Kick-off memo: robotic lawn mower for municipal grounds

Municipal housing companies and parks departments can't find staff for weekly mowing, and are tendering for machines instead. We will bid with a battery robotic mower that keeps inside the buried boundary wires already in these lawns and reports where it has worked. Plan for 2,000 a year over five years. The tenders cap the price at 2,900 euros, so direct cost must stay under 1,100.

Work: a 360 mm cut at 2,800 rpm, with the cutting height set from the control panel between 25 and 55 mm. One machine keeps 5,000 m², going over all of it in three days of twelve hours. It runs four hours a charge at an average draw of 65 W, and is back at work within two hours of docking.

Ground: wet slopes of 40%. With the rear wheels level, one front wheel may stand 60 mm higher than the other, and no wheel may leave the ground.

Interfaces: the buyers' docks have a roof 380 mm high and feed up to 10 A at 29.4 V through two contacts. The machine backs onto them; they lie one above the other, 26 mm apart, centred 115 mm above the ground. Gates and gaps between beds are 600 mm wide.

Handling and safety: one person carries it, so 20 kg at most. It must bear 220 N where it is lifted at the rear, 120 N upward at its front edge, and a 450 N push from a wall met at full speed. The blade stands still within 2 s of a lift or a press on the stop button. Sealing is to IPX5, as caretakers will hose it down.

We make garden machinery. Final assembly is by hand, without shimming or adjusting, and every tool must pay for itself within 10,000 machines.

---

I start with the loads. At the 20 kg limit the weight is 196 N. A 40% slope pulls back with 73 N, and I allow 18 N for rolling on wet grass: 91 N in all. On wheels of 125 mm radius that is 91 × 0.125 / 2 = 5.7 N m each.

For the area, 0.36 m × 0.42 m/s gives 544 m² an hour. A twelve-hour day holds two cycles of four hours' mowing and two hours' charging, so three days give 13,000 m². That leaves a factor of 2.6 for overlap, and I settle on 0.42 m/s, or 32 rpm at the wheel.

**Four wheels on the ground, and the blade with them**

Drive wheels beside the blade would be compact. But I want 108 mm of tyre on wet turf, and 360 of cut plus two wheels, 10 mm of tip clearance and a 3 mm guard wall a side make 602 mm, over the 600 mm gap. So the wheels go behind the blade, and two casters go in front.

The casters stand 336 mm apart, so a 60 mm step twists the machine by 10.3°. A rigid body would lift a wheel. A rocking caster beam keeps the wheels down but leaves the blade with the rear axle, and at 180 mm radius its tip would then be 32 mm off the front ground's plane. I split the machine instead. A rear body carries wheels, battery and boards; a front deck carries blade and casters, and rolls against it about one lengthwise bearing. Cast lugs stop the roll at ±12°, which is 70 mm at the casters. The joint needs no motor or spring, which suits the cost.

I size the joint for 120 N up at the nose: × 0.53 m = 64 N m. A sealed double-row bearing, 30 × 55 × 19, takes it between two A380 die castings, and a shaft seal, 35 × 47 × 7, keeps hosed water off it. The pivot is hollow for the harness. At its shoulder, 30 mm outside and 22 inside, the stress is about 35 MPa. The screws' washers land on cast bosses that pass through the plastic walls, so no plastic is clamped and left to creep.

**Drives that fit between the wheels**

Hub motors without gears would be simple. But a 0.5 N m motor of the size I need for the blade has about 0.7 kg of active parts, and 5.7 N m would take eleven times that in each wheel. The 20 kg limit rules it out. I buy a 42 mm brushless motor and a 150:1 planetary gearbox: 4,800 / 150 = 32 rpm, rated 7 N m, with the gearbox good for 15. A spring-applied brake on the motor's back holds the mower when the current is off.

The gearbox shouldn't carry the overhung wheel. A die-cast housing holds a needle bearing and a 6002 on a 15 mm stainless shaft, and the gearbox only turns it. Three bosses for the guard bracket let one casting serve both sides. Each wheel is a glass-filled nylon hub with three identical rubber bands, so one small tyre mould makes all six.

**A blade that rises inside its tower**

The blade has to stop in 2 s. A four-pointed star of 2 mm stainless has an inertia of about 0.005 kg m². With 0.9 N m of braking from 293 rad/s that takes 0.005 × 293 / 0.9 = 1.6 s. Its eight ground edges let it run either way round.

I drive it directly. A small fast motor with a belt adds bearings, pulleys and a tension to set, which assembly doesn't allow. A reducer in line would add some 50 mm to a machine already 330 high under a 380 roof.

For the cutting height I could lift the whole deck, but that means moving both casters and the joint. I lift only the blade motor. Its round housing slides in a cast sleeve, hung on an M10 screw whose nut is a 40:1 worm wheel. At 4,000 motor rpm it moves 2.5 mm/s. The thread's lead angle is 3°, so it holds without a brake. Three steel posts keep the motor from turning and carry the gear.

Guards stand round the blade, open only where the casters swivel: toothed skirts at the sides, a slotted one behind and a comb of tines in front, all moulded with the deck and ending 32 mm above the ground, or 38 at the three rear teeth of each side.

**Meeting a wall, and being lifted**

At 18 kg and 0.42 m/s the mower brings 1.6 J. Its two motors' rotors, 0.1 kg and 20 mm across, hold another 1.3 J at 4,800 rpm, which reaches the wall through the wheels unless they slip. The bumper slides 20 mm on an aluminium stem against a coil spring that rises from about 16 to 39 N, which takes 0.55 J. Two rubber buffers meet the deck after 16 mm and must take most of the rest. A magnet on the stem's stop pin works a Hall sensor. Lifted at the nose with 120 N, the 20 × 10 stem bends over its guide with 120 × 69 / 333 = 25 MPa. The 8 mm slide rod that holds its rear end sees about 70 MPa.

A folding handle at the tail turns on a 5 mm steel pin. With 110 N on each arm, 7 mm from the lug, the pin sees 63 MPa. A magnet in the handle, and one on each caster stem that drops 6 mm when lifted, tell the controller to stop the blade.

**Current, wires and water**

The dock's 29.4 V fixes seven lithium cells in series. Four hours at 65 W is 260 Wh; seven groups of three 3.45 Ah cells in parallel give 25.9 × 10.35 = 268 Wh. The pack goes in from below behind four screws, under the boards, and its plug lies off the middle so that it fits only one way round. Two stainless contact plates sit on the tail. Two pickup coils in the front of the deck sense the boundary wire, and a satellite and mobile radio, with its antenna under the tower's cap, reports the work.

Eleven cables pass through the pivot, whose bore is 21 mm at its narrowest. Covers close over sponge gaskets, flanges have O-rings, and a wiper seals the sliding motor. Covers have service loops in their leads.

**Making 2,000 a year**

A 30,000 euro mould, spread over 10,000 machines, costs 3 euros apiece. That justifies moulding the deck in one piece with its guards, caster seats and screw towers, in polypropylene. Covers are ASA, coloured through, as they live in the sun. The tub is glass-filled polypropylene and the bumper PC-ABS. The die-cast bearing housings are each bored in one chucking, so nothing needs aligning. Brackets are laser-cut and folded, which needs no press tool; shafts are turned.

Assembly starts with the tub, then joint, wheel drives and deck. Bumper gear, casters and blade unit go into the open deck from above and below. The front cover, boards, rear cover and wheels follow, then the battery, and the blade last. For service, the blade comes off with four M5 screws and a wheel with one M8.

**Against the memo**

- Cut of 360 mm: met. Blade speed: met at the average load, as the motor gives 0.5 × 293 = 147 W at 2,800 rpm and the whole mower draws 65 W; thick wet grass is to be tested.
- Cutting height: met, 20 to 65 mm. Below 32 mm, or 38 at the rear teeth, the blade hangs lower than its guards, the price of a skirt that clears the turf, so foot protection there is missed. Where the casters swivel no guard stands at any height, so it is missed there too. A ring guard on the motor housing must stay below the blade at every height and span those openings; its room inside the skirts is to be worked out, and the protection then tested. The model that follows lacks this ring, and the fourth cells, drive mounts, caster seals and longer buffers named below, and mustn't be released without them.
- Area: met on paper; overlap to be tested.
- Boundary wire and work reports: to be tested.
- Four hours: not shown for a new pack, which has nothing to spare for losses, and missed by an aged one. Mowing takes 260 Wh and the wheel brakes 2 × 4 = 8, and the pack holds 268. Each group needs a fourth cell: 357 Wh, or 286 at 80%; the larger bay is to be worked out.
- Two-hour charge: to be tested. 10 A is 0.97 C, or 0.72 C with a fourth cell, more than many such cells allow, so I specify one that takes 1 C.
- Slope: torque met, 5.7 against 7 N m. Grip needs a friction of over 0.4, as the casters carry part of the weight; the rear wheels' load and tread are to be worked out for that, and grip to be tested. Parking there takes 73 × 0.125 / 2 / 150 = 0.03 N m at each wheel motor. Its brake holds 0.05, which is 7.5 N m at the wheel, half of what the gearbox bears. Held open at half voltage, the two brakes draw 2 W while mowing, of the (286 − 260) / 4 = 6.5 W that an aged pack with fourth cells leaves them.
- 60 mm step: roll met; the joint allows 70 mm. If the lower wheel stands on hard, level ground, a side guard that ended at 32 mm all along would touch it from about 55 mm, so the three rear teeth end at 38 mm. At 60 mm the roll takes the last of them to 141 − 103 × 0.984 − 262 × 0.179 = −7.3 mm. The casters, even swung forward, lift the nose by 30.5 mm, which gives back 30.5 × 178 / 506 = 10.7 mm there, so it clears by 3 mm as drawn; how much of that the tyres and deck lose by sagging under load is to be worked out.
- Width 536, height 330: met. Mass: 18 kg as modelled, but seven more cells of 48 g add 0.34 kg, and the drive mounts and ring guard come on top, so the 20 kg limit is to be checked by weighing.
- Dock contacts: position met, 26 mm apart and centred at 114.5 mm. On a block 13 mm high the plates would stand about 2.5 mm short of the folded handle, so it is 17 mm high, and they lead the handle by about 1 mm. Contact in the dock is to be tested.
- 220 N at the handle: pin met, 63 MPa against a yield point of about 200; the plastic handle and mount to be tested. 120 N at the nose: stem, slide rod and pivot met, 25, 70 and 35 MPa against about 275, 200 and 160; the plastic round them to be tested.
- 450 N push: missed on paper, as the wall would push harder. Up to 450 N the buffers take at most (450 − 39) × 0.004 / 2 = 0.8 J in their 4 mm, which with the spring makes 1.4 of the mower's 1.6 J, rotors aside. The stop pin alone would see about 180 MPa in bending, so the buffers must take their share: longer ones that meet the deck sooner are to be worked out, then tested.
- Blade stop: 1.6 s calculated, to be tested. If the rear is lifted by a wheel guard and not by the handle, no magnet moves, and only the gyro can notice, so there the stop is missed. Each wheel drive, now bolted fast, needs a sealed mount, still to be worked out, that lets it drop and work a sensor when its wheel loses its load, whether the body is gripped there or under the tub. The guards must move from the drives to the tub, or a grip on one would hold its drive up.
- IPX5: missed at the caster stems, which enter the deck with no seal but their bushes; the rest is to be tested. Each stem needs a lip seal that lets it turn and drop. Its place is to be worked out, as the stem's shoulder rests on the lower bush and the drop takes up the room above the upper one. The stems' drop is to be tested against the seals' drag, as it stops the blade. The body joint has its shaft seal because the bearing's own seals alone would have to keep a jet out.
- Assembly without shims or adjusting: none designed in; to be tested.
- Cost and tool payback: not costed; parts, labour and tools are to be summed against the 1,100 euros before release. The passive joint, direct blade drive, shared drive housing, single tyre mould and one-piece deck serve it.

design.py (build123d, millimetres) builds the pieces and their assembly, and ends with product, the parts list, where each made piece names the folder of its shop programs. Its other words: bodies: what moves as one, the first standing still; joins: how the copies of a body hold; joints: a tree, each at 0 in the pose drawn; stops: copies that meet at the end of a range; couples: gears, screws, belts and cables; followers: pushed along until they touch; rolls: how it runs on the floor; springs: their two ends; cables: drawn only; order: each copy with the way it comes from, and how far; show: about six seconds of the product at work; along: threaded on before the wire is fixed; bends: pressed aside as the other moves; yearly: how many are made in a year; spec: the ratings, loads, sizes and flows of such a product; drives: what moves each axis; unit: two parts of one bought reducer or screw. Part 1 of 5:

FILE: design.py
"""Articulated robotic lawn mower with a 360 mm star blade. Origin: on the ground under the rear axle; the nose points to -y."""
import functools
import math

from build123d import *


CUT, KEEP = Mode.SUBTRACT, Mode.INTERSECT
SIDES = (1, -1)  # left, right


def tan(angle):
    return math.tan(math.radians(angle))


def polar(radius, angle):
    return radius * math.cos(math.radians(angle)), radius * math.sin(math.radians(angle))


def both(half):
    """A symmetric outline from its corners (x, y, radius) on the +x side."""
    return [*half, *[(-x, *rest) for x, *rest in reversed(half) if x]]


def pairs(*spots):
    return [(s * x, y) for x, y in spots for s in SIDES]


def rect(width, length, radius=0, at=(0, 0)):
    return [(at[0] + a * width / 2, at[1] + b * length / 2, radius) for a, b in ((1, 1), (-1, 1), (-1, -1), (1, -1))]


def turned_by(corners, angle):
    return [(*polar(math.hypot(x, y), math.degrees(math.atan2(y, x)) + angle), *rest) for x, y, *rest in corners]


SEAT_OVER, SEAT_UNDER = 0.005, 0.01  # on the radius: a shaft under a bearing (k5), a bore round one (N7)
M4_BLIND, M5_BLIND, M6_BLIND = (4, 7.2, 3.3, 8.5), (5, 11.5, 4.2, 13), (6, 12, 5, 15)  # thread, its depth, drill, its depth
INSERT_HOLE, INSERT_BOSS = {4: 5.6, 5: 6.4}, {4: 11.2, 5: 12.8}  # for heat-set inserts M4 and M5, 6.3 and 7.1 over their knurls
SEAL_T = 1  # a bonded sealing washer

# ---- Axes
AXLE_Z, WHEEL_X = 125, 213
JOINT_Z, ROLL = 141, 12
BLADE_Y, BLADE_D, CUT_LOW, CUT_HIGH, CUT_SET = -265, 360, 20, 65, 45
CASTER_AT, CASTER_TRAIL, CASTER_R, CASTER_DROP = (168, -480), 26, 42, 6
SWIVEL_Y, STEM_Z, BUMP, BUMP_SWING, SWUNG_AT = -440, 136, 20, 2, 7  # the far side link draws the bumper back to SWUNG_AT as it swings
HINGE_Y, HINGE_Z, LID_OPEN = -43, 279, 100
HANDLE_UP = 184
STOP_Y, STOP_TRAVEL = -17, 3

# ---- Front cover and tower
CROWN_R, CROWN_Y, CROWN_Z = 2700, -170, 233
T_PLAN = [(88, -104, 20), (88, -432, 55), (208, -452, 34), (208, -514, 34)]
COVER_PLAN = both([*T_PLAN, (70, -543.3, 20), (46, -566, 22)])
PLAN_Z, COVER_WALL, SEAM, TRIM_DEPTH = 200, 2.6, 6, 2.5
SKIRT_EDGE = [(-90, 189), (-385, 189, 30), (-440, 164, 30), (-580, 164)]
NOSE_NOTCH_W, NOSE_NOTCH_Z = 124, 186
SPINE_PLAN, SPINE_H = both([(68, -121, 14), (66.5, -519, 42), (0, -528, 150)]), 15
PLINTH_PLAN, PLINTH_H = both([(0, -424, 70), (31, -432, 16), (48, -503, 14), (0, -511, 110)]), 6
COLLAR_PLAN, TURRET_Z, COLLAR_WALL = both([(53, -170, 25), (53, -315, 51)]), 276, 2.5
COLLAR_RIBS, COLLAR_STEP = (269, 264, 259, 254), 0.5  # steps that leave the mould upward
COVER_SCREWS = pairs((74, -150), (74, -372), (126, -492), (72, -524))
CUP_D, CUP_DEPTH, PLUG_D, HOOD_Z, ANTENNA_LEAD = 9.5, 7, 6.5, 301, (-29, -228)
PLUG_RING_Z, CUP_BORE_H, CUP_LEAD_IN = 4.2, 5, 20  # a plug's O-ring and the end of the plain bore, above the cup's floor; the mouth's angle
CAP_PLAN, CAP_Z = both([(66, -150, 20), (66, -324, 20)]), 273
CAP_LEDGE = ((-324, 299), (-150, 312))
MOUND_PLAN = both([(45, -178, 19), (45, -287, 19)])
MOUND_TOP = ((-287, 317), (-178, 328))
PAD_PLAN, PAD_FLUTES = both([(41, -182, 15), (41, -283, 15)]), 5
CAP_SCREWS, PAD_SCREWS = pairs((33, -196), (27, -280)), [(0, -205), (0, -245)]

# ---- Deck
DECK_PLAN = both([*T_PLAN, (62, -545, 60)])
DECK_WALL, DECK_DRAFT, DECK_OUT, DECK_IN, FLOOR_Z = 3, 0.6, 4.2, 6.6, 106
FLOOR_TOP = FLOOR_Z + DECK_WALL
RIM_DROP, DECK_BACK, DECK_NOSE = 7, -108, -541
DOME_PLAN, DOME_Z, DOME_DRAFT = both([(101, -121, 22), (133, -190, 130), (139, -315, 300), (119, -462, 12)]), 174, 9
WING_PLAN = both([(128, -111, 35), (155, -147, 30), (213, -165, 10), (221, -300, 400), (211, -425, 60), (196, -466, 8)])
WING_TOP, WING_STEP = ((-165, 138), (-465, 111)), 22
GUARD_PLAN = [(204, -170, 4), (259, -170, 8), (260, -295, 300), (242, -385, 45), (200, -408, 4)]
TEETH_Z, REAR_TEETH_Z, SCALLOP_Z, SCALLOP_W, SCALLOPS = 32, 38, 60, 28, [-196 - 38 * k for k in range(5)]
SHROUD_R, SKIRT_FROM, SHELF_TOP = BLADE_D / 2 + 11, -174, ((-108, 106), (-73, 103))  # the blade's rear guard
SKIRT_SLOTS, SKIRT_SLOT_W, SKIRT_SLOT_Z = range(9, 190, 18), 9, 54
TINES, TINE_TIP, TINE_ROOT, TINE_T, TIE_Z = range(9, 100, 18), 22, 54, 2, 78  # the blade's front guard
DOME_BLEND = 5
DRAIN_D, DRAIN_PITCH, VENT_D, VENT_PITCH, SLOT_W = 6.5, 13, 3.2, 10, 5
SLEEVE_SCREWS = [(x, BLADE_Y + y) for x, y in (polar(61, a) for a in (45, 135, 225, 315))]
BASE_SCREWS, BASE_Z = pairs((58, -510), (36, -428)), 121
COIL_AT, COIL_SCREWS, COIL_D, COIL_SEAT = pairs((96, -482)), pairs((84, -482)), 14, 12
CASTER_TOP, BUSH_D, BUSH_L, BUSH_CORE = 156, 14, 12, 12.6
SENSOR_POSTS = [(148.5, -480, 167), (-148.5, -480, 167), (11, -327, 150.5), (-11, -520, 113)]  # casters, blade home, bumper
SENSOR_TURNS, SENSOR_PIN = (0, 180, 180, 0), (-8, 0)
CORNER_PLAN, CORNER_Z, CORNER_TOP = [(183, -500, 3), (198, -474, 3), (210.5, -476, 6), (210.5, -523, 13), (183, -523, 3)], 131, 161
COMB_Y, GATE_X = (-198, -343), 72
JOINT_SCREWS, LIMITER_D, SEAT_HALF = pairs((38, 18), (38, -18)), 9, 8

# ---- Bumper
BUMPER_HALF = [(188, -592.5, 12), (197, -563, 4.5)]
BUMPER_PLAN = [(0, -641, 600), *BUMPER_HALF, (0, -609, 570), *[(-x, y, r) for x, y, r in reversed(BUMPER_HALF)]]
BUMPER_Z, BUMPER_TOP, BUMPER_WALL, BUMPER_SCREWS = 119, 168, 3, pairs((32, -606))
FRAME_W, FRAME_H, FRAME_T, FRAME_Z, FRAME_SCREWS = 122, 64, 10, 140, pairs((55.4, 12), (55.4, -12))
LINK_AT, LINK_SKEW, LINK_Z, LINK_TOP, LINK_W = (195.3, -544.5), 12.3, 132, 158, 9.5
LINK_BEAD, BEAD_D, SOCKET_BORE, LINK_WEB = (-6.5, 30), 7.8, 7, 2
STEM_W, STEM_T, STEM_END, ROD_D, ROD_SEAT, ROD_THREAD = 20, 10, -490, 8, 10, (6, 12.5, 5, 14)
LEVER_AT, ROLLER_AT, ROLLER_D, PIN_D = (40, -474), (22, -522), 24, 7
STOP_PIN_Y, STOP_PIN_D, BASE_T, GUIDE_L = -520, 6, 3, 8
BUFFER_AT, BUFFER_Z, BUFFER_SKEW, BUFFER_D, BUFFER_L, BUFFER_FOOT = (165, -566), 130, 12, 20, 30, 2  # the buffers meet the deck after 16 of the stroke

# ---- Rear body
REAR_PLAN = both([(151, -66, 14), (151, 112, 30), (70, 150, 50)])
ARCH_Y, ARCH_Z, ARCH_R, REAR_WALL, REAR_RIM, REAR_DRAFT = 5, 97, 185, 2.8, 170, 1
TUB_Z, TUB_FLANGE, TUB_WALL, TUB_OUT = 80, 165, 3, 4
DRIVE_X, TUB_FRONT = 147, -62
WELL_Z = 260
WELL_PLAN = both([(71.5, -90, 5), (71.5, -21, 6), (28.5, -21, 3), (28.5, STOP_Y + 28.5, 27)])
HINGE_X, HINGE_W, TONGUE_W, HINGE_SCREW_Y, HINGE_DRILL = 53.5, 34, 18, -29, 3
LID_END, LID_R, LID_WALL = 124, 191, 2.2
LID_PLAN = both([(69, LID_END, 24), (69, -36.3, 1.5), (HINGE_X + TONGUE_W / 2, -36.3, 1), (HINGE_X + TONGUE_W / 2, -50, 1),
                 (HINGE_X - TONGUE_W / 2, -50, 1), (HINGE_X - TONGUE_W / 2, -36.3, 1), (33, -36.3, 1.5), (33, STOP_Y + 33, 31)])
SCREEN_TILT, SCREEN_R, SCREEN_W, SCREEN_L = 18, 176, 124, 88
CATCH_AT, CATCH_Z, VENT_AT = (32, 113), 242.5, (0, -48)
POWER_AT, POWER_Z, POWER_WELL, LID_TAB = (0, 113), 238, 19, rect(30, 13, 2, (0, 116.5))
STRIP_X, STRIP_W, STRIP_FROM, STRIP_TO, STRIP_SCREWS = 82, 9.5, -20.5, 37, (-17, 8, 30)
BIGHT_SCREWS = pairs((44, 18))
REAR_SCREWS = [(x, y, 211 if y < 0 else 200) for x, y in pairs((96, -46.5), (116, 98))]
BAY_AT, BAY_W, BAY_L, BAY_Z = (0, 78), 152, 74, 143
BATTERY_SCREWS, PLUG_AT = pairs((88, 60), (88, 104)), (0, 90)  # off the middle, so that the pack goes in one way round only
CARRIER_Z, CARRIER_SCREWS = 172, pairs((62, 52), (62, 102))
PIVOT_SCREWS, DRIVE_SCREWS = pairs((38, 14), (38, -14)), pairs((38, 30), (21, -32))
DRIVE_PAD, KEEL_X = 46, 50
BLOCK_Z, BLOCK_SCREWS, CONTACT_SCREWS = 114.5, pairs((40, 0)), pairs((22, 0))
HANDLE_Z, HANDLE_SCREWS, HANDLE_RIBS = 188, pairs((44, 0)), (16, 36, 52, 62)
HANDLE_POST = (50, 129.2, 151.5)  # of the Hall sensor that looks through the tub's wall and sees the handle leave its rest
JACK_AT, JACK_Z, RAIN_AT, RAIN_TILT = (0, 130), TUB_Z - 0.4, (104, 118), 14
RAMP_Y, RAMP_TILT, RAMP_T, RADIO_SCREWS = -28, 45, 3.2, pairs((21, 0))
POWER_W, POWER_L, POWER_Y, LOGIC_W, LOGIC_L, LOGIC_Y, BOARD_T, BOARD_Z = 216, 66, 9, 176, 58, 77, 1.6, 182
SINK_AT, SINK_L, SINK_W, SINK_H, SINK_FOOT, SINK_PAD, SINK_SCREWS, SINK_THREAD = (28, -1), 110, 12, 30, 10, 0.5, pairs((19, 0)), (3, 6.8, 2.5, 8.2)
POWER_PLUGS = {"battery": (-101, 14), "dock": (-101, -3), "winter": (-101, -17), "stop": (-48, 28), "on": (-60, 28), "right wheel": (-10, -28), "blade": (28, -28), "left wheel": (66, -28), "lift": (96, -20), "link": (28, 27)}
LOGIC_PLUGS = {"left caster": (82, -14), "left coil": (82, 0), "home": (82, 14), "right caster": (-82, -14), "right coil": (-82, 0), "bump": (-82, 14), "link": (8, -23), "radio": (-66, -24), "handle": (48, 24),
               "right wheel": (-48, -24), "lift": (-30, -24), "blade": (48, -24), "left wheel": (66, -24), "screen": (0, 24), "rain": (66, 24)}

# ---- Battery
CELL_PITCH, CELL_Z, CELL_L, STRIP_T, PACK_W, PACK_L, PACK_WALL = 19.6, 63, 65, 0.3, 145, 67, 2.2

# ---- Wheels and their drives
WHEEL_R, BAND_W, DRUM_R, DRUM_HALF, TREAD_LUGS, TYRE_STRETCH = 125, 36, 97, 51.5, 22, 2.2
RING_SCREWS = [polar(92.5, 45 * k) for k in range(8)]
DISC_SCREWS = [polar(46 if k % 2 else 74, 22.5 + 45 * k) for k in range(8)]
SOCKET_D, SOCKET_L, HEX_AF, HEX_FROM = 28, 24, 17, 54
SPIGOT_D, SPIGOT_L, BRACKET_Z, NOSE_Z = 60, 8, 7, 44
GEARBOX_R, GEARBOX_L, GEARBOX_HOLES, BRACKET_BOSSES = 25.5, 57, (0, 120, 240), (30, 90, 150)
MOTOR_SCREWS = [polar(24.5, a) for a in (60, 180, 300)]
SHAFT_FLATS, SHAFT_END = 8.9, -20  # for the 9 wide slot of the gearbox
GUARD_R, GUARD_W, GUARD_WALL, GUARD_TILT, GUARD_SPAN, ARM_SPREAD = 142, 106, 2.5, 30, 53, 27
RIB_W, RIB_TOP = 25, ((-53, GUARD_R + 9.5), (43, GUARD_R + 3.5))
ARM_W, ARM_T, TAB_Y, TAB_Z, TAB_END, GUARD_SCREWS = 16, 2.5, 61, 125.5, 0, (-38, -8)

# ---- Body joint
JOINT_L, PIVOT_D, PIVOT_BORE, JOINT_BEARING_Z = TUB_FRONT - DECK_BACK, 30, 22, 19
JOINT_SEAL, JOINT_SEAL_Z = (35, 47, 7), 11.5  # its lip faces the gap between the bodies

# ---- Blade unit
BLADE_T, BLADE_TIP, BLADE_ROOT, BLADE_BEVEL, BLADE_PILOT = 2, 13, 36, 25, 20
BLADE_SCREWS = [polar(20, 45 + 90 * k) for k in range(4)]
CAN_D, CAN_BOTTOM, CAN_TOP, STATOR_D, STATOR_Z, STATOR_L = 80, 20, 140, 72, 62, 25
EAR_T, SHIELD_T, ENCODER_RISE = 8, 4, 10
SHIELD_SCREWS = [polar(45, a) for a in (30, 150, 270)]
POST_TURNS, POST_D, POST_SOCKET = (90, 210, 330), 8, 2.5
POSTS = [polar(52, a) for a in POST_TURNS]
SLEEVE_TOP, SLEEVE_END = CUT_LOW + CAN_TOP - EAR_T, 100
GEAR_Z, GEAR_DEPTH, GEAR_EAR, GEAR_WALL, GEAR_SCREWS = 232, 16, 4, 2.5, [(-9, 35), (27, -26)]
MODULE, WHEEL_TEETH, WORM_PD, LIFT_PITCH = 1, 40, 10, 1.5
WORM_X = (MODULE * WHEEL_TEETH + WORM_PD) / 2
WORM_HELIX = math.degrees(math.atan(MODULE / WORM_PD))

# ---- Casters
CASTER_HALF, FORK_Z, FORK_T, FORK_X, FORK_W, HOOP_T, HOOP_W, HOOP_FRONT = 24, 90, 4, 28, 28, 2, 12, -44


# ---------------------------------------------------------------- sketches and small features

def outline(corners, inset=0.0, plane=Plane.XY):
    """A sketch through corners (x, y, radius), moved inward by inset."""
    points = [Vector(c[0], c[1]) for c in corners]
    hand = math.copysign(1, sum(a.cross(b).Z for a, b in zip(points, points[1:] + points[:1])))
    turns = []
    for k, point in enumerate(points):
        a, b = (point - points[k - 1]).normalized(), (points[(k + 1) % len(points)] - point).normalized()
        na, nb = (Vector(-v.Y, v.X) * hand for v in (a, b))
        point += (na + nb) * (inset / (1 + na.dot(nb)))
        radius = corners[k][2] if len(corners[k]) > 2 else 0
        if radius:
            radius, half = max(radius - math.copysign(1, a.cross(b).Z * hand) * inset, 0.3), math.acos(a.dot(b)) / 2
            reach = radius * math.tan(half)
            turns.append((point - a * reach, point + (b - a).normalized() * radius * (1 / math.cos(half) - 1), point + b * reach))
        else:
            turns.append((point,))
    edges = []
    for turn, following in zip(turns, turns[1:] + turns[:1]):
        if len(turn) == 3:
            edges.append(Edge.make_three_point_arc(*turn))
        if (following[0] - turn[-1]).length > 1e-6:
            edges.append(Edge.make_line(turn[-1], following[0]))
    return plane * Face(Wire(edges))


def section(points, inset=0.0):
    """Half a section (radius, z, corner radius), to revolve about z."""
    return outline(points, inset, Plane.XZ)


def walls(corners, z0, z1, draft, inset=0.0, at=None):
    """Two sketches of a drafted body, which narrows upward if draft is positive; inset holds at the height at."""
    return [outline(corners, inset + (z - (z0 if at is None else at)) * tan(draft), Plane.XY.offset(z)) for z in (z0, z1)]


def drafted(*sizes, **more):
    return Solid.make_loft([face.outer_wire() for face in walls(*sizes, **more)], ruled=True)


def across(points, x0=-300, x1=300):
    """A side profile (y, z, radius), drawn along x."""
    return Solid.extrude(outline(points, plane=Plane.YZ.offset(x0)), (x1 - x0, 0, 0))


def peg(at, z0, z1, d0, d1=None):
    """An upright boss, pin or hole: d0 across at z0 and d1 at z1."""
    plane = Plane((at[0], at[1], z0), x_dir=(1, 0, 0), z_dir=(0, 0, z1 - z0))
    return Solid.make_cylinder(d0 / 2, abs(z1 - z0), plane) if d1 in (None, d0) else Solid.make_cone(d0 / 2, d1 / 2, abs(z1 - z0), plane)


def core(at, z0, z1, d, draft=0.7):
    """A drafted boss or cored hole, d across at its narrow end z0."""
    return peg(at, z0, z1, d, d + 2 * abs(z1 - z0) * tan(draft))


def pilot(at, mouth, end, d):
    """A cored hole for a thread-forming screw, d across at its mouth."""
    return peg(at, mouth, end, d, d - 2 * abs(end - mouth) * tan(0.55))


def insert_hole(at, mouth, end, thread):
    """The seat of a heat-set insert, 8 long, in a boss that is cored on upward to end."""
    return [peg(at, mouth - 1, mouth + 9, INSERT_HOLE[thread]), pilot(at, mouth + 9, end, thread + 0.8)]


def block(x0, x1, y0, y1, z0, z1):
    return Solid.make_box(abs(x1 - x0), abs(y1 - y0), abs(z1 - z0), Plane((min(x0, x1), min(y0, y1), min(z0, z1))))


def rib(a, b, z0, z1, tip=1.6):
    """A drafted rib from a to b, with its tip at z0 and its root at z1."""
    angle, length = math.degrees(math.atan2(b[1] - a[1], b[0] - a[0])), math.dist(a, b)
    corners = [(x + a[0], y + a[1]) for x, y, _ in turned_by(rect(length, tip, at=(length / 2, 0)), angle)]
    return drafted(corners, z0, z1, math.copysign(0.6, z0 - z1))


def level(line, y):
    (y0, z0), (y1, z1) = line
    return z0 + (z1 - z0) * (y - y0) / (y1 - y0)


def under(line, drop=0.0):
    """All that lies under a sloping plane through two points (y, z)."""
    return across([(-650, -40), (200, -40), (200, level(line, 200) - drop), (-650, level(line, -650) - drop)])


def roller(y, z, radius, x0=-300, x1=300):
    return Solid.make_cylinder(radius, x1 - x0, Plane((x0, y, z), x_dir=(0, 0, -1), z_dir=(1, 0, 0)))


def crown_z(y):
    return CROWN_Z - CROWN_R + math.sqrt(CROWN_R ** 2 - (y - CROWN_Y) ** 2)


def crown(rise=0.0):
    """All that lies under the front cover's crown, raised by rise."""
    return roller(CROWN_Y, CROWN_Z - CROWN_R, CROWN_R + rise)


def arch(radius=ARCH_R):
    return roller(ARCH_Y, ARCH_Z, radius)


def on_arch(x, angle, radius=ARCH_R):
    """A place on the rear cover's arch, angle behind the top, with z pointing outward."""
    return Pos(x, ARCH_Y, ARCH_Z) * Rot(-angle, 0, 0) * Pos(0, 0, radius)


def facing(at, way, x_dir=None):
    return Plane(at, x_dir=x_dir, z_dir=way).location


def top_edges(part):
    return max((f for f in part.faces() if f.normal_at().Z > 0.6), key=lambda f: f.area).outer_wire().edges()


def tapped(place, d, depth, drill, drill_depth):
    """A blind tapped hole into -z of its place, with the drill's point."""
    profile = [(0, 0), (d / 2, 0), (d / 2, -depth), (drill / 2, -depth), (drill / 2, -drill_depth), (0, -drill_depth - drill / 2 / tan(59))]
    return place * Solid.revolve(section(profile), 360, Axis.Z)


def drilled(d, depth):
    """A hole into -z, with the drill's point."""
    return Solid.revolve(section([(0, 1), (d / 2, 1), (d / 2, -depth), (0, -depth - d / 2 / tan(59))]), 360, Axis.Z)


def tail(z, x=0.0):
    """A place on the drafted rear wall of the tub or of the rear cover, with z pointing backward and y up."""
    end = max(corner[1] for corner in REAR_PLAN)
    if z < TUB_FLANGE:
        return facing((x, end - TUB_OUT - (TUB_FLANGE - z) * tan(REAR_DRAFT), z), (0, 1, -tan(REAR_DRAFT)), (-1, 0, 0))
    return facing((x, end - (z - REAR_RIM) * tan(REAR_DRAFT), z), (0, 1, tan(REAR_DRAFT)), (-1, 0, 0))


O = (0, 0)


def sensor_post(place, floor):
    """A Hall sensor's post under its place, with the pin that clocks the sensor."""
    down = floor - place.position.Z
    return [place * solid for solid in (core(O, 0, down, 9.6), core(SENSOR_PIN, 2.5, down, 2.9, 0.55), rib((-4, 0), SENSOR_PIN, -0.5, down, 1.4))]


def sensor_post_holes(place, floor):
    down = floor - place.position.Z
    return [place * solid for solid in (pilot(O, 0, -11, 2.8), *([core(O, -13, down - 1, 5)] if down < -13 else []))]


# ---------------------------------------------------------------- deck

def cup_z(y):
    """The floor of a screw cup in the front cover."""
    return round(crown_z(y) - TRIM_DEPTH - CUP_DEPTH, 1)


def deck_inner(z):
    """How far the trough's inside lies within its plan at this height."""
    return DECK_IN + (PLAN_Z - z) * tan(DECK_DRAFT)


def trough(inset=0.0, z0=FLOOR_Z):
    return drafted(DECK_PLAN, z0, 240, DECK_DRAFT, DECK_OUT + inset, PLAN_Z)


def trough_room(grow=0.0, z0=FLOOR_TOP):
    return drafted(DECK_PLAN, z0, 250, -DECK_DRAFT, DECK_IN - grow, PLAN_Z)


def dome(inset=0.0, z0=112):
    with BuildPart() as body:
        loft(walls(DOME_PLAN, z0, DOME_Z - inset, DOME_DRAFT, inset, DOME_Z), ruled=True)
        fillet(top_edges(body), 7 - inset)
    return body.part


def wings(inset=0.0, z0=60):
    with BuildPart() as body:
        loft(walls(WING_PLAN, z0, 160, 3, inset, 135), ruled=True)
        add(under(WING_TOP, inset), mode=KEEP)
        fillet(top_edges(body), 4.5 - inset)
    return body.part


def side_guards(inset=0.0, z0=TEETH_Z, open_to=None):
    """The lower step of each wing with its skirt; the room under it is open toward the blade."""
    first, *middle, last = GUARD_PLAN
    corners = GUARD_PLAN if open_to is None else [(open_to, first[1], first[2]), *middle, (open_to, level([c[:2] for c in GUARD_PLAN[-2:]], open_to), last[2])]
    with BuildPart() as body:
        loft(walls(corners, z0, 130, 2, inset, 110), ruled=True)
        add(under(WING_TOP, WING_STEP + inset), mode=KEEP)
        fillet(top_edges(body), 3.6 - inset)
        mirror(about=Plane.YZ)
    return body.part


def dome_blend():
    """The cove between the dome and the wings."""
    with BuildPart() as body:
        add([dome(0, 100), under(WING_TOP)])
        wing = max(body.faces(), key=lambda f: len(f.inner_wires()))
        fillet(wing.inner_wires()[0].edges(), DOME_BLEND)
        add(under(WING_TOP, 1), mode=CUT)
        add(drafted(WING_PLAN, 90, 180, 0.6, 3.5, 135), mode=KEEP)
    return body.part


def behind(y):
    return block(-300, 300, y, 0, 0, 200)


def shroud(inset=0.0, z0=TEETH_Z):
    """The hood over that part of the blade's circle which lies behind the trough."""
    with BuildPart() as body:
        add(Pos(0, BLADE_Y) * Rot(0, 0, -90) * core(O, FLOOR_Z + 12, z0, 2 * (SHROUD_R - inset), 2))
        add(under(SHELF_TOP, inset), mode=KEEP)
        fillet(top_edges(body), 3.6 - inset)
        add(behind(DECK_BACK - 4 - inset), mode=KEEP)
    return body.part


def rear_skirt(inset=0.0, z0=TEETH_Z):
    """It closes the blade's room from one side guard to the other."""
    return [wings(inset, z0) & behind(SKIRT_FROM), shroud(inset, z0)]


def skirt_slots():
    """The mown grass passes them, and a finger doesn't."""
    half = SKIRT_SLOT_W / 2
    slot = lambda x: outline([(x - half - 0.6, TEETH_Z - 2), (x + half + 0.6, TEETH_Z - 2), (x + half, SKIRT_SLOT_Z, 4), (x - half, SKIRT_SLOT_Z, 4)], plane=Plane.XZ.offset(60))
    return [Solid.extrude(slot(s * x), (0, SKIRT_FROM + 60, 0)) for x in SKIRT_SLOTS for s in SIDES]


def front_comb():
    """Raked tines between the casters, tied by a wall round the blade's circle."""
    tines = []
    for x in TINES:
        back = BLADE_Y - math.sqrt(SHROUD_R ** 2 - x ** 2)
        front = max(back - TINE_ROOT, CASTER_AT[1] + 24) if x > CASTER_AT[0] - 75 else back - TINE_ROOT
        rake = across([(back + 5, FLOOR_TOP), (back + 5, TEETH_Z), (back - TINE_TIP, TEETH_Z, 8), (front, FLOOR_Z), (front, FLOOR_TOP)])
        tines += [rib((s * x, back), (s * x, front - 1), TEETH_Z, FLOOR_Z + 1, TINE_T) & rake for s in SIDES]
    tie = Pos(0, BLADE_Y) * ring(SHROUD_R + 1.5, SHROUD_R + 4, FLOOR_Z + 1, TIE_Z, 0.6) & block(-TINES[-1], TINES[-1], -500, BLADE_Y, 0, 200)
    return [*tines, tie]


def tooth_ribs():
    """A rib behind each tooth of the side guards."""
    band = side_guards(DECK_WALL - 1) - drafted(both(GUARD_PLAN[1:4]), TEETH_Z, 130, 1, DECK_WALL + 8, 110)
    teeth = [(a + b) / 2 for a, b in zip(SCALLOPS, SCALLOPS[1:])]
    return [rib((s * 236, y), (s * 266, y), TEETH_Z + 2, 125) & band for y in teeth for s in SIDES]


def dome_edge():
    """The dome's top edge on the left side, from back to front."""
    edge = outline(DOME_PLAN).outer_wire()
    spots = [edge.position_at(k / 1200) for k in range(1200)]
    return sorted((p for p in spots if p.X > 100 and -430 < p.Y < -125), key=lambda p: -p.Y)


def deck_drains():
    """Rain holes in dome and wings."""
    edge, cuts = dome_edge(), []
    near = lambda y: min(edge, key=lambda p: abs(p.Y - y))
    for row in range(4):
        for k in range(21):
            y = -134 - DRAIN_PITCH * (k + row % 2 / 2)
            x = near(y).X - 12.5 - 10.5 * row
            if x > 90 + max(0, -y - 380) * 0.5:
                cuts += [peg(at, DOME_Z - 4, DOME_Z + 1, DRAIN_D) for at in pairs((x, y))]
    for row in range(6):
        for k in range(row * 3 // 2, 11 - row // 2):
            y = -272 - VENT_PITCH * (k + row % 2 / 2)
            z = level(WING_TOP, y)
            cuts += [peg(at, z - 4, z + 1, VENT_D) for at in pairs((211 - 7 * row, y))]
    return cuts


def dome_slots():
    edge, cuts = dome_edge(), []
    near = lambda y: min(edge, key=lambda p: abs(p.Y - y))
    for k in range(22):
        a, b = near(-160 - 11 * k + 3), near(-160 - 11 * k - 3)
        mid, foot = (a + b) / 2, level(WING_TOP, a.Y) + 7
        way = (a - b).normalized()
        out = Vector(way.Y, -way.X)
        for s in SIDES:
            plane = Plane((s * mid.X, mid.Y, 0), x_dir=(s * out.X, out.Y, 0), z_dir=(0, 0, 1))
            cuts.append(plane * drafted(rect(22, SLOT_W, at=(4, 0)), foot, DOME_Z + 1, -0.7, at=DOME_Z))
    return cuts


def deck_scallops():
    half = SCALLOP_W / 2
    return [across([(y - half - 2, TEETH_Z - 2), (y + half + 2, TEETH_Z - 2), (y + half, SCALLOP_Z, 12), (y - half, SCALLOP_Z, 12)]) for y in SCALLOPS]


def rear_teeth_trims():
    """They shorten the three rear teeth of each side guard, which would touch hard ground when one caster stands 60 higher."""
    return [block(s * 225, s * 275, -262, -155, TEETH_Z - 5, REAR_TEETH_Z) for s in SIDES]


def wall_seats(spots, z_axis, wall_at, sign, half=6):
    """Upright seats for screw heads on a drafted wall that faces sign * y."""
    return [block(x - half, x + half, wall_at(z_axis + z - half), wall_at(z_axis + z - half) - 1.5 * sign, z_axis + z - half, z_axis + z + half) for x, z in spots]


def deck_back_in(z):
    return T_PLAN[0][1] - deck_inner(z)


def deck_nose_in(z):
    return min(corner[1] for corner in DECK_PLAN) + deck_inner(z)


def deck_back_holes():
    place = facing((0, DECK_BACK, JOINT_Z), (0, -1, 0), (1, 0, 0))
    return [place * peg(at, -2, 6, d) for at, d in [(O, 34), *[(at, LIMITER_D + 0.2) for at in JOINT_SCREWS]]]


def joint_face():
    """The room behind the joint's flat face, over the shroud."""
    return block(-49, 49, DECK_BACK, -50, FLOOR_Z - 10, 177) - under(SHELF_TOP)


def deck_nose_holes():
    place = facing((0, DECK_NOSE, FRAME_Z), (0, -1, 0), (1, 0, 0))
    window = block(-STEM_W / 2 - 5, STEM_W / 2 + 5, DECK_NOSE - GUIDE_L - 2, DECK_NOSE + 6, STEM_Z - STEM_T / 2 - 0.2, STEM_Z + STEM_T / 2 + 0.2)
    return [window, *[place * peg(at, -6, 2, 4) for at in FRAME_SCREWS]]


def cover_towers(width, reach, drop):
    """The deck's towers under the cover's screws, or their hollows; those beside a wall reach out to it."""
    towers = []
    for k, (x, y) in enumerate(COVER_SCREWS):
        top = cup_z(y) - 2 - drop
        plan = rect(width + reach, width, width * 0.3, (x + math.copysign(reach / 2, x), y))
        towers.append(drafted(plan, FLOOR_Z - 1, top, 0.7, at=top) if k < 4 else core((x, y), top, FLOOR_Z - 1, width))
    return towers


def under_wings():
    """The room under the wings' skirts, in which the side guards end."""
    return wings(-1, TEETH_Z - 12) & under(WING_TOP, WING_STEP + DECK_WALL) - behind(SKIRT_FROM)


def corner_lugs(inset=0.0, z0=CORNER_Z):
    """The lugs at the deck's front corners, which hold the bumper's side links."""
    return [drafted([(s * x, y, r) for x, y, r in CORNER_PLAN], z0, CORNER_TOP - inset, 3, inset, CORNER_TOP) for s in SIDES]


def under_corner_lugs():
    return [lug & block(-300, 300, -600, -400, 90, CORNER_Z) for lug in corner_lugs(0, 100)]


LINKS = [Pos(s * LINK_AT[0], LINK_AT[1]) * Rot(0, 0, 90 - s * (90 + LINK_SKEW)) for s in SIDES]  # x points outward
SENSORS = [Pos(*at) * Rot(0, 0, turn) for at, turn in zip(SENSOR_POSTS, SENSOR_TURNS)]


def link_beads(end):
    """Where the side links' beads stand: end is 1 in the deck and -1 in the bumper."""
    return [link * Pos(LINK_BEAD[0], s * end * LINK_BEAD[1]) * Rot(0, 0, 90 + 90 * s * end) for link, s in zip(LINKS, SIDES)]


def link_sockets(end, reach, top):
    """Keyholes for the beads, open downward and toward the link."""
    return [place * cut for place in link_beads(end) for cut in (core(O, top, 112, SOCKET_BORE, 0.55), rib(O, (0, reach), LINK_TOP, 112, LINK_WEB + 0.4))]


def deck_ribs():
    """Webs that lead the joint's moment into floor and walls, struts under the bumper's base, combs for the harness and the gate's rib."""
    gusset = across([(-108, 100), (-108, 178), (-114, 178), (-134, FLOOR_TOP), (-134, 100)])
    (front_x, front_y), (back_x, back_y) = BASE_SCREWS[::2]
    ribs = [rib((83, CROWN_Y), (GATE_X, CROWN_Y), CROWN_Z, FLOOR_Z, 2)]
    for s in SIDES:
        web = [(s * x, y) for x, y in ((48.8, -109), (48.8, -114), (72.8, -146), (71.2, -146), (47.2, -114.5), (47.2, -109))]
        ribs += [drafted(web, 178, FLOOR_Z, 0.6), rib((s * 24, -109), (s * 24, -134), 179, FLOOR_Z) & gusset]
        ribs += [rib((s * front_x, front_y), (s * x, y), BASE_Z - 0.5, FLOOR_Z, 2) for x, y in ((back_x, back_y), (69, -521))] + [rib((s * back_x, back_y), (s * 56, back_y), BASE_Z - 0.5, FLOOR_Z, 2)]
        ribs += [rib((s * 48, y), (s * 83, y), 140, FLOOR_Z) - drafted(rect(14, 8, at=(s * 59, y)), 123, 141, -3) for y in COMB_Y]
    return ribs


def deck_moulding():
    casters = pairs(CASTER_AT)
    with BuildPart() as inside:
        add(trough_room())
        add(cover_towers(12.4, 10, 9) + [core((x, y), cup_z(y) - 2, cup_z(y) - 12, INSERT_BOSS[4]) for x, y in COVER_SCREWS], mode=CUT)
        add([core(at, CASTER_TOP, FLOOR_Z, 20) for at in casters], mode=CUT)
        add([rib((x, y), (x + dx, y + dy), CASTER_TOP - 14, FLOOR_Z) for x, y in casters for dx, dy in ((0, 42), (0, -46), (math.copysign(42, x), 0))], mode=CUT)
        add([solid for place in SENSORS for solid in sensor_post(place, FLOOR_Z)], mode=CUT)
        add([core(at, BASE_Z, FLOOR_Z, 8) for at in BASE_SCREWS] + [core(at, FLOOR_TOP + COIL_SEAT, FLOOR_Z, 7.4) for at in COIL_SCREWS], mode=CUT)
        add([core(at, FLOOR_TOP + COIL_SEAT, FLOOR_Z, COIL_D + 4) for at in COIL_AT], mode=CUT)
        add(wall_seats(JOINT_SCREWS, JOINT_Z, deck_back_in, -1, SEAT_HALF) + wall_seats(FRAME_SCREWS, FRAME_Z, deck_nose_in, 1), mode=CUT)
        add(deck_ribs(), mode=CUT)
    with BuildPart() as grass_room:
        add([dome(DECK_WALL, 100), wings(DECK_WALL, TEETH_Z - 5), shroud(DECK_WALL, TEETH_Z - 5)])
        add(side_guards(DECK_WALL, TEETH_Z - 5, 180))
        add(corner_lugs(CORNER_TOP - LINK_TOP, CORNER_Z - 2))
        add([place * core((0, 2), CORNER_Z, CORNER_TOP, SOCKET_BORE + 8) for place in link_beads(1)], mode=CUT)
        add(under_corner_lugs())
        add(trough_room(DECK_WALL - 0.2, FLOOR_Z), mode=CUT)
    with BuildPart() as deck:
        add(wings())
        add(under(WING_TOP, WING_STEP + DECK_WALL), mode=CUT)
        add(drafted(DECK_PLAN, 50, FLOOR_Z + 1, 0, DECK_OUT + 1), mode=CUT)
        add([dome_blend(), side_guards() - under_wings(), trough() & crown(-RIM_DROP), *corner_lugs()])
        add(rear_skirt())
        add(grass_room.part, mode=CUT)
        add(inside.part, mode=CUT)
        # Toothed guards all round the blade, room for the casters to swivel, and a collar that keeps grass off each stem
        add(deck_scallops() + skirt_slots() + [core(at, FORK_Z + 7, FORK_Z - 20, 76, 8) for at in casters], mode=CUT)
        add(front_comb() + tooth_ribs() + [Pos(*at) * ring(10.8, 13, FLOOR_Z + 1, FORK_Z + FORK_T + 1.5, 1) for at in casters])
        # Flat faces for the joint and the bellows
        add([joint_face(), block(-62, 62, DECK_NOSE, DECK_NOSE - 3, FLOOR_Z - 1, 174)], mode=CUT)
        add(facing((0, DECK_NOSE, STEM_Z), (0, -1, 0), (1, 0, 0)) * drafted(rect(STEM_W + 16, STEM_T + 6.4, 2), -1, GUIDE_L, 1))  # the stem's guide
        add(deck_back_holes() + deck_nose_holes() + link_sockets(1, 12, LINK_TOP), mode=CUT)
        # Seat of the blade's guide sleeve, with a collar that keeps the floor flat under its O-ring
        add([core(at, FLOOR_Z - 9, FLOOR_Z + 1, INSERT_BOSS[5], 1) for at in SLEEVE_SCREWS] + [Pos(0, BLADE_Y) * ring(47.6, 50.6, FLOOR_Z + 1, FLOOR_Z - 12, 1)])
        add([rib((x * 0.81, BLADE_Y + (y - BLADE_Y) * 0.81), (x, y), FLOOR_Z - 8, FLOOR_Z + 1, 2) for x, y in SLEEVE_SCREWS])
        add([core(at, z - 13.5, FLOOR_Z + 1, 8) for *at, z in SENSOR_POSTS if z - 13 < FLOOR_Z])
        holes = [peg((0, BLADE_Y), FLOOR_Z - 1, FLOOR_TOP + 1, 94.6), *[peg(at, FLOOR_TOP + 1, FLOOR_TOP - 9.5, INSERT_HOLE[5]) for at in SLEEVE_SCREWS]]
        holes += [peg((x, y), cup_z(y) - 1, cup_z(y) - 11, INSERT_HOLE[4]) for x, y in COVER_SCREWS] + cover_towers(7.6, 2.2, 11.5)
        holes += [core(at, CASTER_TOP + 1, FLOOR_Z - 1, BUSH_CORE, 0.55) for at in casters] + [hole for place in SENSORS for hole in sensor_post_holes(place, FLOOR_Z)]
        holes += [pilot(at, BASE_Z, FLOOR_TOP, 2.8) for at in BASE_SCREWS] + [pilot(at, FLOOR_TOP + COIL_SEAT, FLOOR_TOP, 2.8) for at in COIL_SCREWS]
        holes += [core(at, FLOOR_TOP, FLOOR_TOP + COIL_SEAT + 1, COIL_D + 0.4, 0.55) for at in COIL_AT]
        add(holes + deck_drains() + dome_slots() + rear_teeth_trims(), mode=CUT)
    return deck.part


def make_deck():
    """Both bush seats of a caster are reamed in one pass, so that they lie in line."""
    with BuildPart() as deck:
        add(deck_moulding())
        add([peg(at, FLOOR_Z - 1, CASTER_TOP + 1, BUSH_D) for at in pairs(CASTER_AT)], mode=CUT)
    return deck.part


def make_deck_gasket():
    with BuildPart() as gasket:
        extrude(outline(DECK_PLAN, 3.8, Plane.XY.offset(150)), 100, dir=(0, 0, 1))
        extrude(outline(DECK_PLAN, 7, Plane.XY.offset(150)), 100, dir=(0, 0, 1), mode=CUT)
        add(crown(-TRIM_DEPTH - COVER_WALL), mode=KEEP)
        add(crown(-RIM_DROP - 0.7), mode=CUT)
    return gasket.part


# ---------------------------------------------------------------- front cover and tower

def crowned(corners, z0, draft, inset, at, rise, radius=0.0):
    """A drafted body that ends in the crown."""
    with BuildPart() as body:
        loft(walls(corners, z0, CROWN_Z + rise + 2, draft, inset, at), ruled=True)
        add(crown(rise), mode=KEEP)
        if radius:
            fillet(top_edges(body), radius)
    return body.part


def spine(inset=0.0, z0=196):
    """The raised spine, the badge's plinth, the turret inside the collar and the hood over the lift screw."""
    with BuildPart() as body:
        add(crowned(SPINE_PLAN, z0, 6, inset, 220, SPINE_H - inset, 7 - inset))
        add(crowned(PLINTH_PLAN, 215, 8, inset, 232, SPINE_H + PLINTH_H - inset, 2 if inset < 1 else 0))
        loft(walls(COLLAR_PLAN, 235, TURRET_Z - inset, 2, COLLAR_WALL + 0.3 + inset, 247), ruled=True)
        add(core((0, BLADE_Y), HOOD_Z - inset, TURRET_Z - 5, 26.6 - 2 * inset, 1))
    return body.part


def skirt_cuts(rise=0.0):
    edge = [(y, z + rise, *r) for y, z, *r in SKIRT_EDGE]
    notch = [(x, z + rise, r) for x, z, r in both([(NOSE_NOTCH_W / 2 + 3, 150, 0), (NOSE_NOTCH_W / 2 - 1, NOSE_NOTCH_Z, 9)])]
    over_dome = drafted(rect(254, 60, at=(0, -420)), 150, DOME_Z + 1 + rise, 20, at=DOME_Z + 1 + rise)
    return [across([*edge, (edge[-1][0], 100), (edge[0][0], 100)]), Solid.extrude(outline(notch, plane=Plane.XZ.offset(530)), (0, -50, 0)), over_dome]


def make_front_cover():
    with BuildPart() as cover:
        add(crowned(COVER_PLAN, 160, 1.5, 0, PLAN_Z, 0, 4))
        add(drafted(COVER_PLAN, 190, 240, 0, SEAM) - crown(-TRIM_DEPTH), mode=CUT)
        add(spine())
        add(crowned(COVER_PLAN, 150, 1.5, COVER_WALL, PLAN_Z, -TRIM_DEPTH - COVER_WALL), mode=CUT)
        add(spine(COVER_WALL, 190), mode=CUT)
        add(skirt_cuts(), mode=CUT)
        # Screw cups under the trim panel, with a lead-in for its O-rings
        add([core((x, y), cup_z(y) - 2, crown_z(y) - 3.5, CUP_D + 3.7, 1) for x, y in COVER_SCREWS])
        add([peg((x, y), cup_z(y), crown_z(y) + 0.5, CUP_D) for x, y in COVER_SCREWS], mode=CUT)
        add([core((x, y), cup_z(y) + CUP_BORE_H, cup_z(y) + CUP_DEPTH + 1, CUP_D, CUP_LEAD_IN) for x, y in COVER_SCREWS], mode=CUT)
        add([peg((x, y), cup_z(y) - 3, cup_z(y) + 1, 5.4) for x, y in COVER_SCREWS], mode=CUT)
        add(turret_holes(12), mode=CUT)
    return cover.part


def turret_holes(lead):
    """For the antenna's lead and the tower's screws."""
    return [peg(at, TURRET_Z - 4, TURRET_Z + 4, d) for at, d in [(ANTENNA_LEAD, lead), *[(at, 4.6) for at in CAP_SCREWS]]]


def make_trim_panel():
    with BuildPart() as trim:
        add(crowned(COVER_PLAN, 190, 0, SEAM + 0.5, 190, 0))
        add(crown(-TRIM_DEPTH), mode=CUT)
        add(drafted(SPINE_PLAN, 190, 240, 6, -0.7, 220), mode=CUT)
        # Plugs whose O-rings grip in the screw cups and seal them, with ribs that push the rings past the lead-in; pry notches and the type plate's recess
        add([peg((x, y), cup_z(y) + 3.2, crown_z(y) - 1.1, PLUG_D) for x, y in COVER_SCREWS])
        add([peg((x, y), cup_z(y) + 2.5, cup_z(y) + 3.2, PLUG_D - 0.9, PLUG_D) for x, y in COVER_SCREWS])
        add([Pos(x, y) * Rot(0, 0, a) * rib((PLUG_D / 2 - 0.5, 0), (CUP_D / 2 - 0.3, 0), cup_z(y) + PLUG_RING_Z + 1, crown_z(y) - 1.1, 1.2) for x, y in COVER_SCREWS for a in range(0, 360, 60)])
        add([peg((x, y), cup_z(y), crown_z(y) - TRIM_DEPTH - 0.4, PLUG_D - 2.7) for x, y in COVER_SCREWS], mode=CUT)
        add([drafted(rect(8, 9, 1, at), 190, 240, 0) for at in pairs((202, -479))], mode=CUT)
        add(drafted(rect(47, 17, 3.5, (0, -542)), 190, 240, 0) - crown(-0.8), mode=CUT)
    return trim.part


def make_badge():
    seat = SPINE_H + PLINTH_H
    with BuildPart() as badge:
        add(crowned(PLINTH_PLAN, 215, 0, 4, 215, seat + 2.2))
        add(drafted(PLINTH_PLAN, 215, 260, 0, 6.5) - crown(seat + 1.5), mode=CUT)
        add(crown(seat), mode=CUT)
    return badge.part


def collar_body(inset=0.0, z0=240):
    return drafted(COLLAR_PLAN, z0, TURRET_Z + COLLAR_WALL - inset, 2, inset, 247)


def make_tower_collar():
    with BuildPart() as collar:
        add(collar_body())
        add([drafted(COLLAR_PLAN, 240, z, 1.2, 0.4 - k * COLLAR_STEP, z) for k, z in enumerate(COLLAR_RIBS)])
        add(collar_body(COLLAR_WALL, 230), mode=CUT)
        add(crown(SPINE_H + 0.2), mode=CUT)
        add([*turret_holes(17), peg((0, BLADE_Y), TURRET_Z - 1, TURRET_Z + 4, 28.4)], mode=CUT)
    return collar.part


def cap_body(inset=0.0, z0=CAP_Z, mound=0.0):
    with BuildPart() as body:
        loft(walls(CAP_PLAN, z0, 320, 2, inset, CAP_Z), ruled=True)
        add(under(CAP_LEDGE, inset), mode=KEEP)
        fillet(top_edges(body), 4 - inset)
        add(cap_mound(inset + mound))
    return body.part


def cap_mound(inset=0.0):
    """The cap's raised middle, lofted from its foot on the ledge to the pad's seat."""
    slope = lambda line, drop: Plane((0, 0, level(line, 0) - drop), x_dir=(1, 0, 0), z_dir=(0, level(line, 0) - level(line, 1), 1))
    foot, top = slope(CAP_LEDGE, inset + 1.5), slope(MOUND_TOP, inset)
    flat = lambda corners, plane: [(x, y / plane.z_dir.Z, r) for x, y, r in corners]
    low = outline(flat(both([(58, -163, 24), (58, -309, 24)]), foot), inset * 0.7, foot)
    high = outline(flat(MOUND_PLAN, top), inset * 0.6, top)
    return Solid.make_loft([low.outer_wire(), high.outer_wire()], ruled=True)


def pad_seat_z(y):
    return round(level(MOUND_TOP, y) - 9, 1)

def make_tower_cap():
    grooves = [block(x - 0.8, x + 0.8, -320, -270, 290, 335) for x in range(-27, 28, 9)]
    grooves += [block(s * 30, s * 66, y - 0.8, y + 0.8, 290, 335) for y in range(-268, -195, 8) for s in SIDES]
    grooves += [Pos(s * 26, -268) * Rot(0, 0, s * a) * block(-0.8, 0.8, -56, -14, 290, 335) for a in (20, 45, 70) for s in SIDES]
    with BuildPart() as skin:
        add(cap_mound())
        add([under(CAP_LEDGE, -1), cap_mound(1.1), drafted(MOUND_PLAN, 290, 335, 0, -2.5)], mode=CUT)
    with BuildPart() as cap:
        add(cap_body())
        add(cap_body(2.8, CAP_Z - 2), mode=CUT)
        add([groove & skin.part for groove in grooves], mode=CUT)
        add(drafted(PAD_PLAN, 300, 340, 0, -0.4) - under(MOUND_TOP, 0.8), mode=CUT)
        add([core(at, TURRET_Z + COLLAR_WALL, 335, INSERT_BOSS[4], 0.55) & under(MOUND_TOP, 1.8) & cap_mound(1.5).fuse(under(CAP_LEDGE)) for at in CAP_SCREWS])
        add([core((x, y), pad_seat_z(y) - 2, level(MOUND_TOP, y) - 1.8, 10.6, 1) for x, y in PAD_SCREWS])
        add([hole for x, y in CAP_SCREWS for hole in insert_hole((x, y), TURRET_Z + COLLAR_WALL, level(MOUND_TOP, y) - 3.8, 4)], mode=CUT)
        add([core((x, y), pad_seat_z(y), 335, 7, 1) for x, y in PAD_SCREWS] + [peg(at, 300, 335, 3.2) for at in PAD_SCREWS], mode=CUT)
    return cap.part


def make_tower_pad():
    back, front = PAD_PLAN[0][1], PAD_PLAN[1][1]
    pitch = (back - front) / PAD_FLUTES
    with BuildPart() as pad:
        with BuildSketch(Plane.YZ):
            with BuildLine():
                for k in range(PAD_FLUTES):
                    ThreePointArc(*[(y, level(MOUND_TOP, y) + rise) for y, rise in ((front + pitch * k, 1), (front + pitch * (k + 0.5), 3), (front + pitch * (k + 1), 1))])
                Polyline(*[(y, level(MOUND_TOP, y) + rise) for y, rise in ((back, 1), (back, -0.8), (front, -0.8), (front, 1))])
            make_face()
        extrude(amount=50, both=True)
        loft(walls(PAD_PLAN, 310, 335, 2, 0.3, 322), ruled=True, mode=KEEP)
        add([core((x, y), pad_seat_z(y), level(MOUND_TOP, y) + 0.2, 6.2, 1) for x, y in PAD_SCREWS])
        add([pilot((x, y), pad_seat_z(y), pad_seat_z(y) + 8.6, 2.3) for x, y in PAD_SCREWS], mode=CUT)
    return pad.part


# ---------------------------------------------------------------- bumper

def bumper_body(inset=0.0, z0=BUMPER_Z):
    with BuildPart() as body:
        loft(walls(BUMPER_PLAN, z0, BUMPER_TOP - inset, 1, inset, BUMPER_TOP), ruled=True)
        if inset < 2:
            fillet(top_edges(body), 4 - inset)
    return body.part


BUFFERS = [Pos(s * BUFFER_AT[0], BUFFER_AT[1], BUFFER_Z) * Rot(0, 0, s * BUFFER_SKEW) * facing((0, 0, 0), (0, 1, 0)) for s in SIDES]  # z points to the deck


def buffer_seats(inset=0.0, z0=BUMPER_Z):
    """Two bulges in the back wall."""
    seat = drafted(rect(BUFFER_D + 4, 16, 3.5, (0, -8)), z0, BUFFER_Z + BUFFER_D / 2 + 1 - inset, 0.55, inset, BUFFER_Z)
    return [Pos(s * BUFFER_AT[0], BUFFER_AT[1]) * Rot(0, 0, s * BUFFER_SKEW) * seat for s in SIDES]


def bumper_cuts():
    """A notch in the back wall lets the stem in, and two keyholes the side links."""
    top = STEM_Z + STEM_T / 2
    return [drafted(rect(STEM_W + 1, 12, at=(0, -592)), BUMPER_Z - 5, top, 3.5, at=top), *link_sockets(-1, 9, BUMPER_TOP - BUMPER_WALL)]


def bumper_moulding():
    seat = STEM_Z + STEM_T / 2
    with BuildPart() as room:
        add([bumper_body(BUMPER_WALL, BUMPER_Z - 2), *buffer_seats(BUMPER_WALL, BUMPER_Z - 2)])
        add([rib((x, -640), (x * 0.95, -560), BUMPER_Z + 12, BUMPER_TOP, 1.2) for x in (-150, -105, -58, 58, 105, 150)], mode=CUT)
        add([core(at, seat, BUMPER_TOP, INSERT_BOSS[5]) for at in BUMPER_SCREWS] + [rib((x, -625), (x, -590), seat + 1, BUMPER_TOP) for x, _ in BUMPER_SCREWS], mode=CUT)
        add([place * core(O, LINK_Z, BUMPER_TOP, SOCKET_BORE + 4.6, 0.55) for place in link_beads(-1)], mode=CUT)
    with BuildPart() as bumper:
        add([bumper_body(), *buffer_seats()])
        add(room.part, mode=CUT)
        add(bumper_cuts(), mode=CUT)
        add([hole for at in BUMPER_SCREWS for hole in insert_hole(at, seat, BUMPER_TOP - BUMPER_WALL, 5)], mode=CUT)
    return bumper.part


def make_bumper():
    with BuildPart() as bumper:
        add(bumper_moulding())
        add([place * peg(O, -BUMPER_WALL - 1, 1, 6.5) for place in BUFFERS], mode=CUT)
    return bumper.part


def make_side_link():
    """x points outward. It folds outward on three webs when the bumper is pushed."""
    edge, (bead_x, bead_y) = LINK_W / 2, LINK_BEAD
    inner, outer = bead_x - LINK_WEB / 2, bead_x + LINK_WEB / 2
    half = [(LINK_WEB - edge, 1.5, 1), (edge, 1.5, 0.5), (edge, 13, 1), (outer, 17.5, 1), (outer, bead_y, 0), (inner, bead_y, 0), (inner, 16, 2), (-edge, 12, 2)]
    with BuildPart() as link:
        extrude(outline([*half, *[(x, -y, r) for x, y, r in reversed(half)]], plane=Plane.XY.offset(LINK_Z)), LINK_TOP - LINK_Z, dir=(0, 0, 1))
        add([peg((bead_x, s * bead_y), LINK_Z, LINK_TOP, BEAD_D) for s in SIDES])
    return link.part


def make_bellows_frame():
    """z points forward from the deck's nose."""
    window = rect(FRAME_W - 22, FRAME_H - 12, 5)
    with BuildPart() as frame:
        loft(walls(rect(FRAME_W, FRAME_H, 6), 0, FRAME_T + 2, 3), ruled=True)
        fillet(top_edges(frame), 3)
        loft(walls(rect(FRAME_W, FRAME_H, 6), -1, FRAME_T, 3, 2.2, 0), ruled=True, mode=CUT)
        add([drafted(rect(8, 6.4, at=at), 0, FRAME_T + 0.5, -0.6) for at in FRAME_SCREWS])
        loft(walls(window, 1.6, FRAME_T + 1, -1, -1.8), ruled=True)
        loft(walls(window, 0, FRAME_T + 3, 1, 0, FRAME_T + 2), ruled=True, mode=CUT)
        add([pilot(at, 0, FRAME_T + 0.4, 2.8) for at in FRAME_SCREWS], mode=CUT)
    return frame.part


BELLOWS_FOLDS = [(0, -0.2), (13, 0.1), (19, 7), (25, 3), (31, 9), (37, 5), (44, 11), (51, 8)]  # z, inset


def bellows_body(wall=0.0, past=0.0):
    """Open toward the deck, and closed toward the bumper."""
    window = rect(FRAME_W - 22, FRAME_H - 12, 15)
    folds = [(z - wall * (k == len(BELLOWS_FOLDS) - 1) - past * (k == 0), inset) for k, (z, inset) in enumerate(BELLOWS_FOLDS)]
    return Solid.make_loft([outline([(x, y, 4 + inset) for x, y, _ in window], inset + wall, Plane.XY.offset(z)).outer_wire() for z, inset in folds], ruled=True)


def bellows_mouth():
    """It is stretched over the stem."""
    end = BELLOWS_FOLDS[-1][0]
    return drafted(rect(STEM_W - 0.8, STEM_T - 0.6, 0.5, (0, STEM_Z - FRAME_Z)), end - 3, end, 0)


def make_bellows():
    with BuildPart() as bellows:
        add(bellows_body())
        extrude(outline(rect(FRAME_W - 22, FRAME_H - 12, 5), -1.2), 2, dir=(0, 0, 1))
        add([bellows_body(1.8, 0.5), bellows_mouth()], mode=CUT)
    return bellows.part


def stem_plan():
    head = BUMPER_SCREWS[0]
    return both([(STEM_W / 2, STEM_END, 1), (STEM_W / 2, head[1] + 7, 1), (head[0] + 9, head[1] + 7, 4), (head[0] + 9, head[1] - 7, 4)])


STEM_TAIL = facing((0, STEM_END, 0), (0, 1, 0))


def make_bumper_stem():
    with BuildPart() as stem:
        extrude(outline(stem_plan(), plane=Plane.XY.offset(-STEM_T / 2)), STEM_T, dir=(0, 0, 1))
        add([peg(at, -6, 6, 5.5) for at in BUMPER_SCREWS] + [peg((0, STOP_PIN_Y), -6, 6, STOP_PIN_D)], mode=CUT)
        # The slide rod's shoulder stands in a bore, which takes its bending off the thread
        add([STEM_TAIL * peg(O, 0, -ROD_SEAT, ROD_D), tapped(STEM_TAIL * Pos(0, 0, -ROD_SEAT), *ROD_THREAD)], mode=CUT)
        add(STEM_TAIL * peg(O, -ROD_SEAT, -ROD_SEAT - 2 / tan(59), ROD_D, ROD_D - 4), mode=CUT)
    return stem.part


SWIVEL_PROFILE = [(0, -6), (5.4, -6), (5.9, -5.5), (5.9, -4.3), (4.5, -4.3), (4.5, -3.1), (5.9, -3.1), (5.9, 0), (12.5, 0), (12.5, 19.5), (12, 20), (0, 20)]
SWIVEL_FLATS, SWIVEL_FOOT = 20, 3


def make_swivel_post():
    """z = 0 is the top of the bumper's base."""
    with BuildPart() as post:
        revolve(section(SWIVEL_PROFILE), Axis.Z)
        add([block(-15, 15, s * SWIVEL_FLATS / 2, s * 15, SWIVEL_FOOT, 21) for s in SIDES], mode=CUT)
        add(facing((0, 0, STEM_Z - BASE_Z - BASE_T), (0, 1, 0)) * peg(O, -15, 15, ROD_D + 0.1), mode=CUT)
    return post.part


LEVER_L = math.dist(LEVER_AT, ROLLER_AT)
LEVER_ANGLE = math.degrees(math.atan2(ROLLER_AT[1] - LEVER_AT[1], ROLLER_AT[0] - LEVER_AT[0]))
LEVER_HOOK, LEVER_W, HOOK_TOP = 24, 12, 25.5
LEVER_PINS = [(0, 14.4), (LEVER_L, 17.4), (LEVER_HOOK, HOOK_TOP)]  # pivot, roller and spring: where a washer closes each
LEVER_STOP = (LEVER_AT[0] + polar(16, LEVER_ANGLE)[0] + polar(LEVER_W / 2 + 2, LEVER_ANGLE - 90)[0], LEVER_AT[1] + polar(16, LEVER_ANGLE)[1] + polar(LEVER_W / 2 + 2, LEVER_ANGLE - 90)[1])


def base_window():
    """The stop pin's room: its ends are the stops of slide and swivel."""
    y = STOP_PIN_Y
    half = (SWIVEL_Y - y - SWUNG_AT) * tan(BUMP_SWING) + STOP_PIN_D / 2
    return rect(2 * half, BUMP + STOP_PIN_D + 1, 1, (0, y + BUMP / 2 - 0.5))
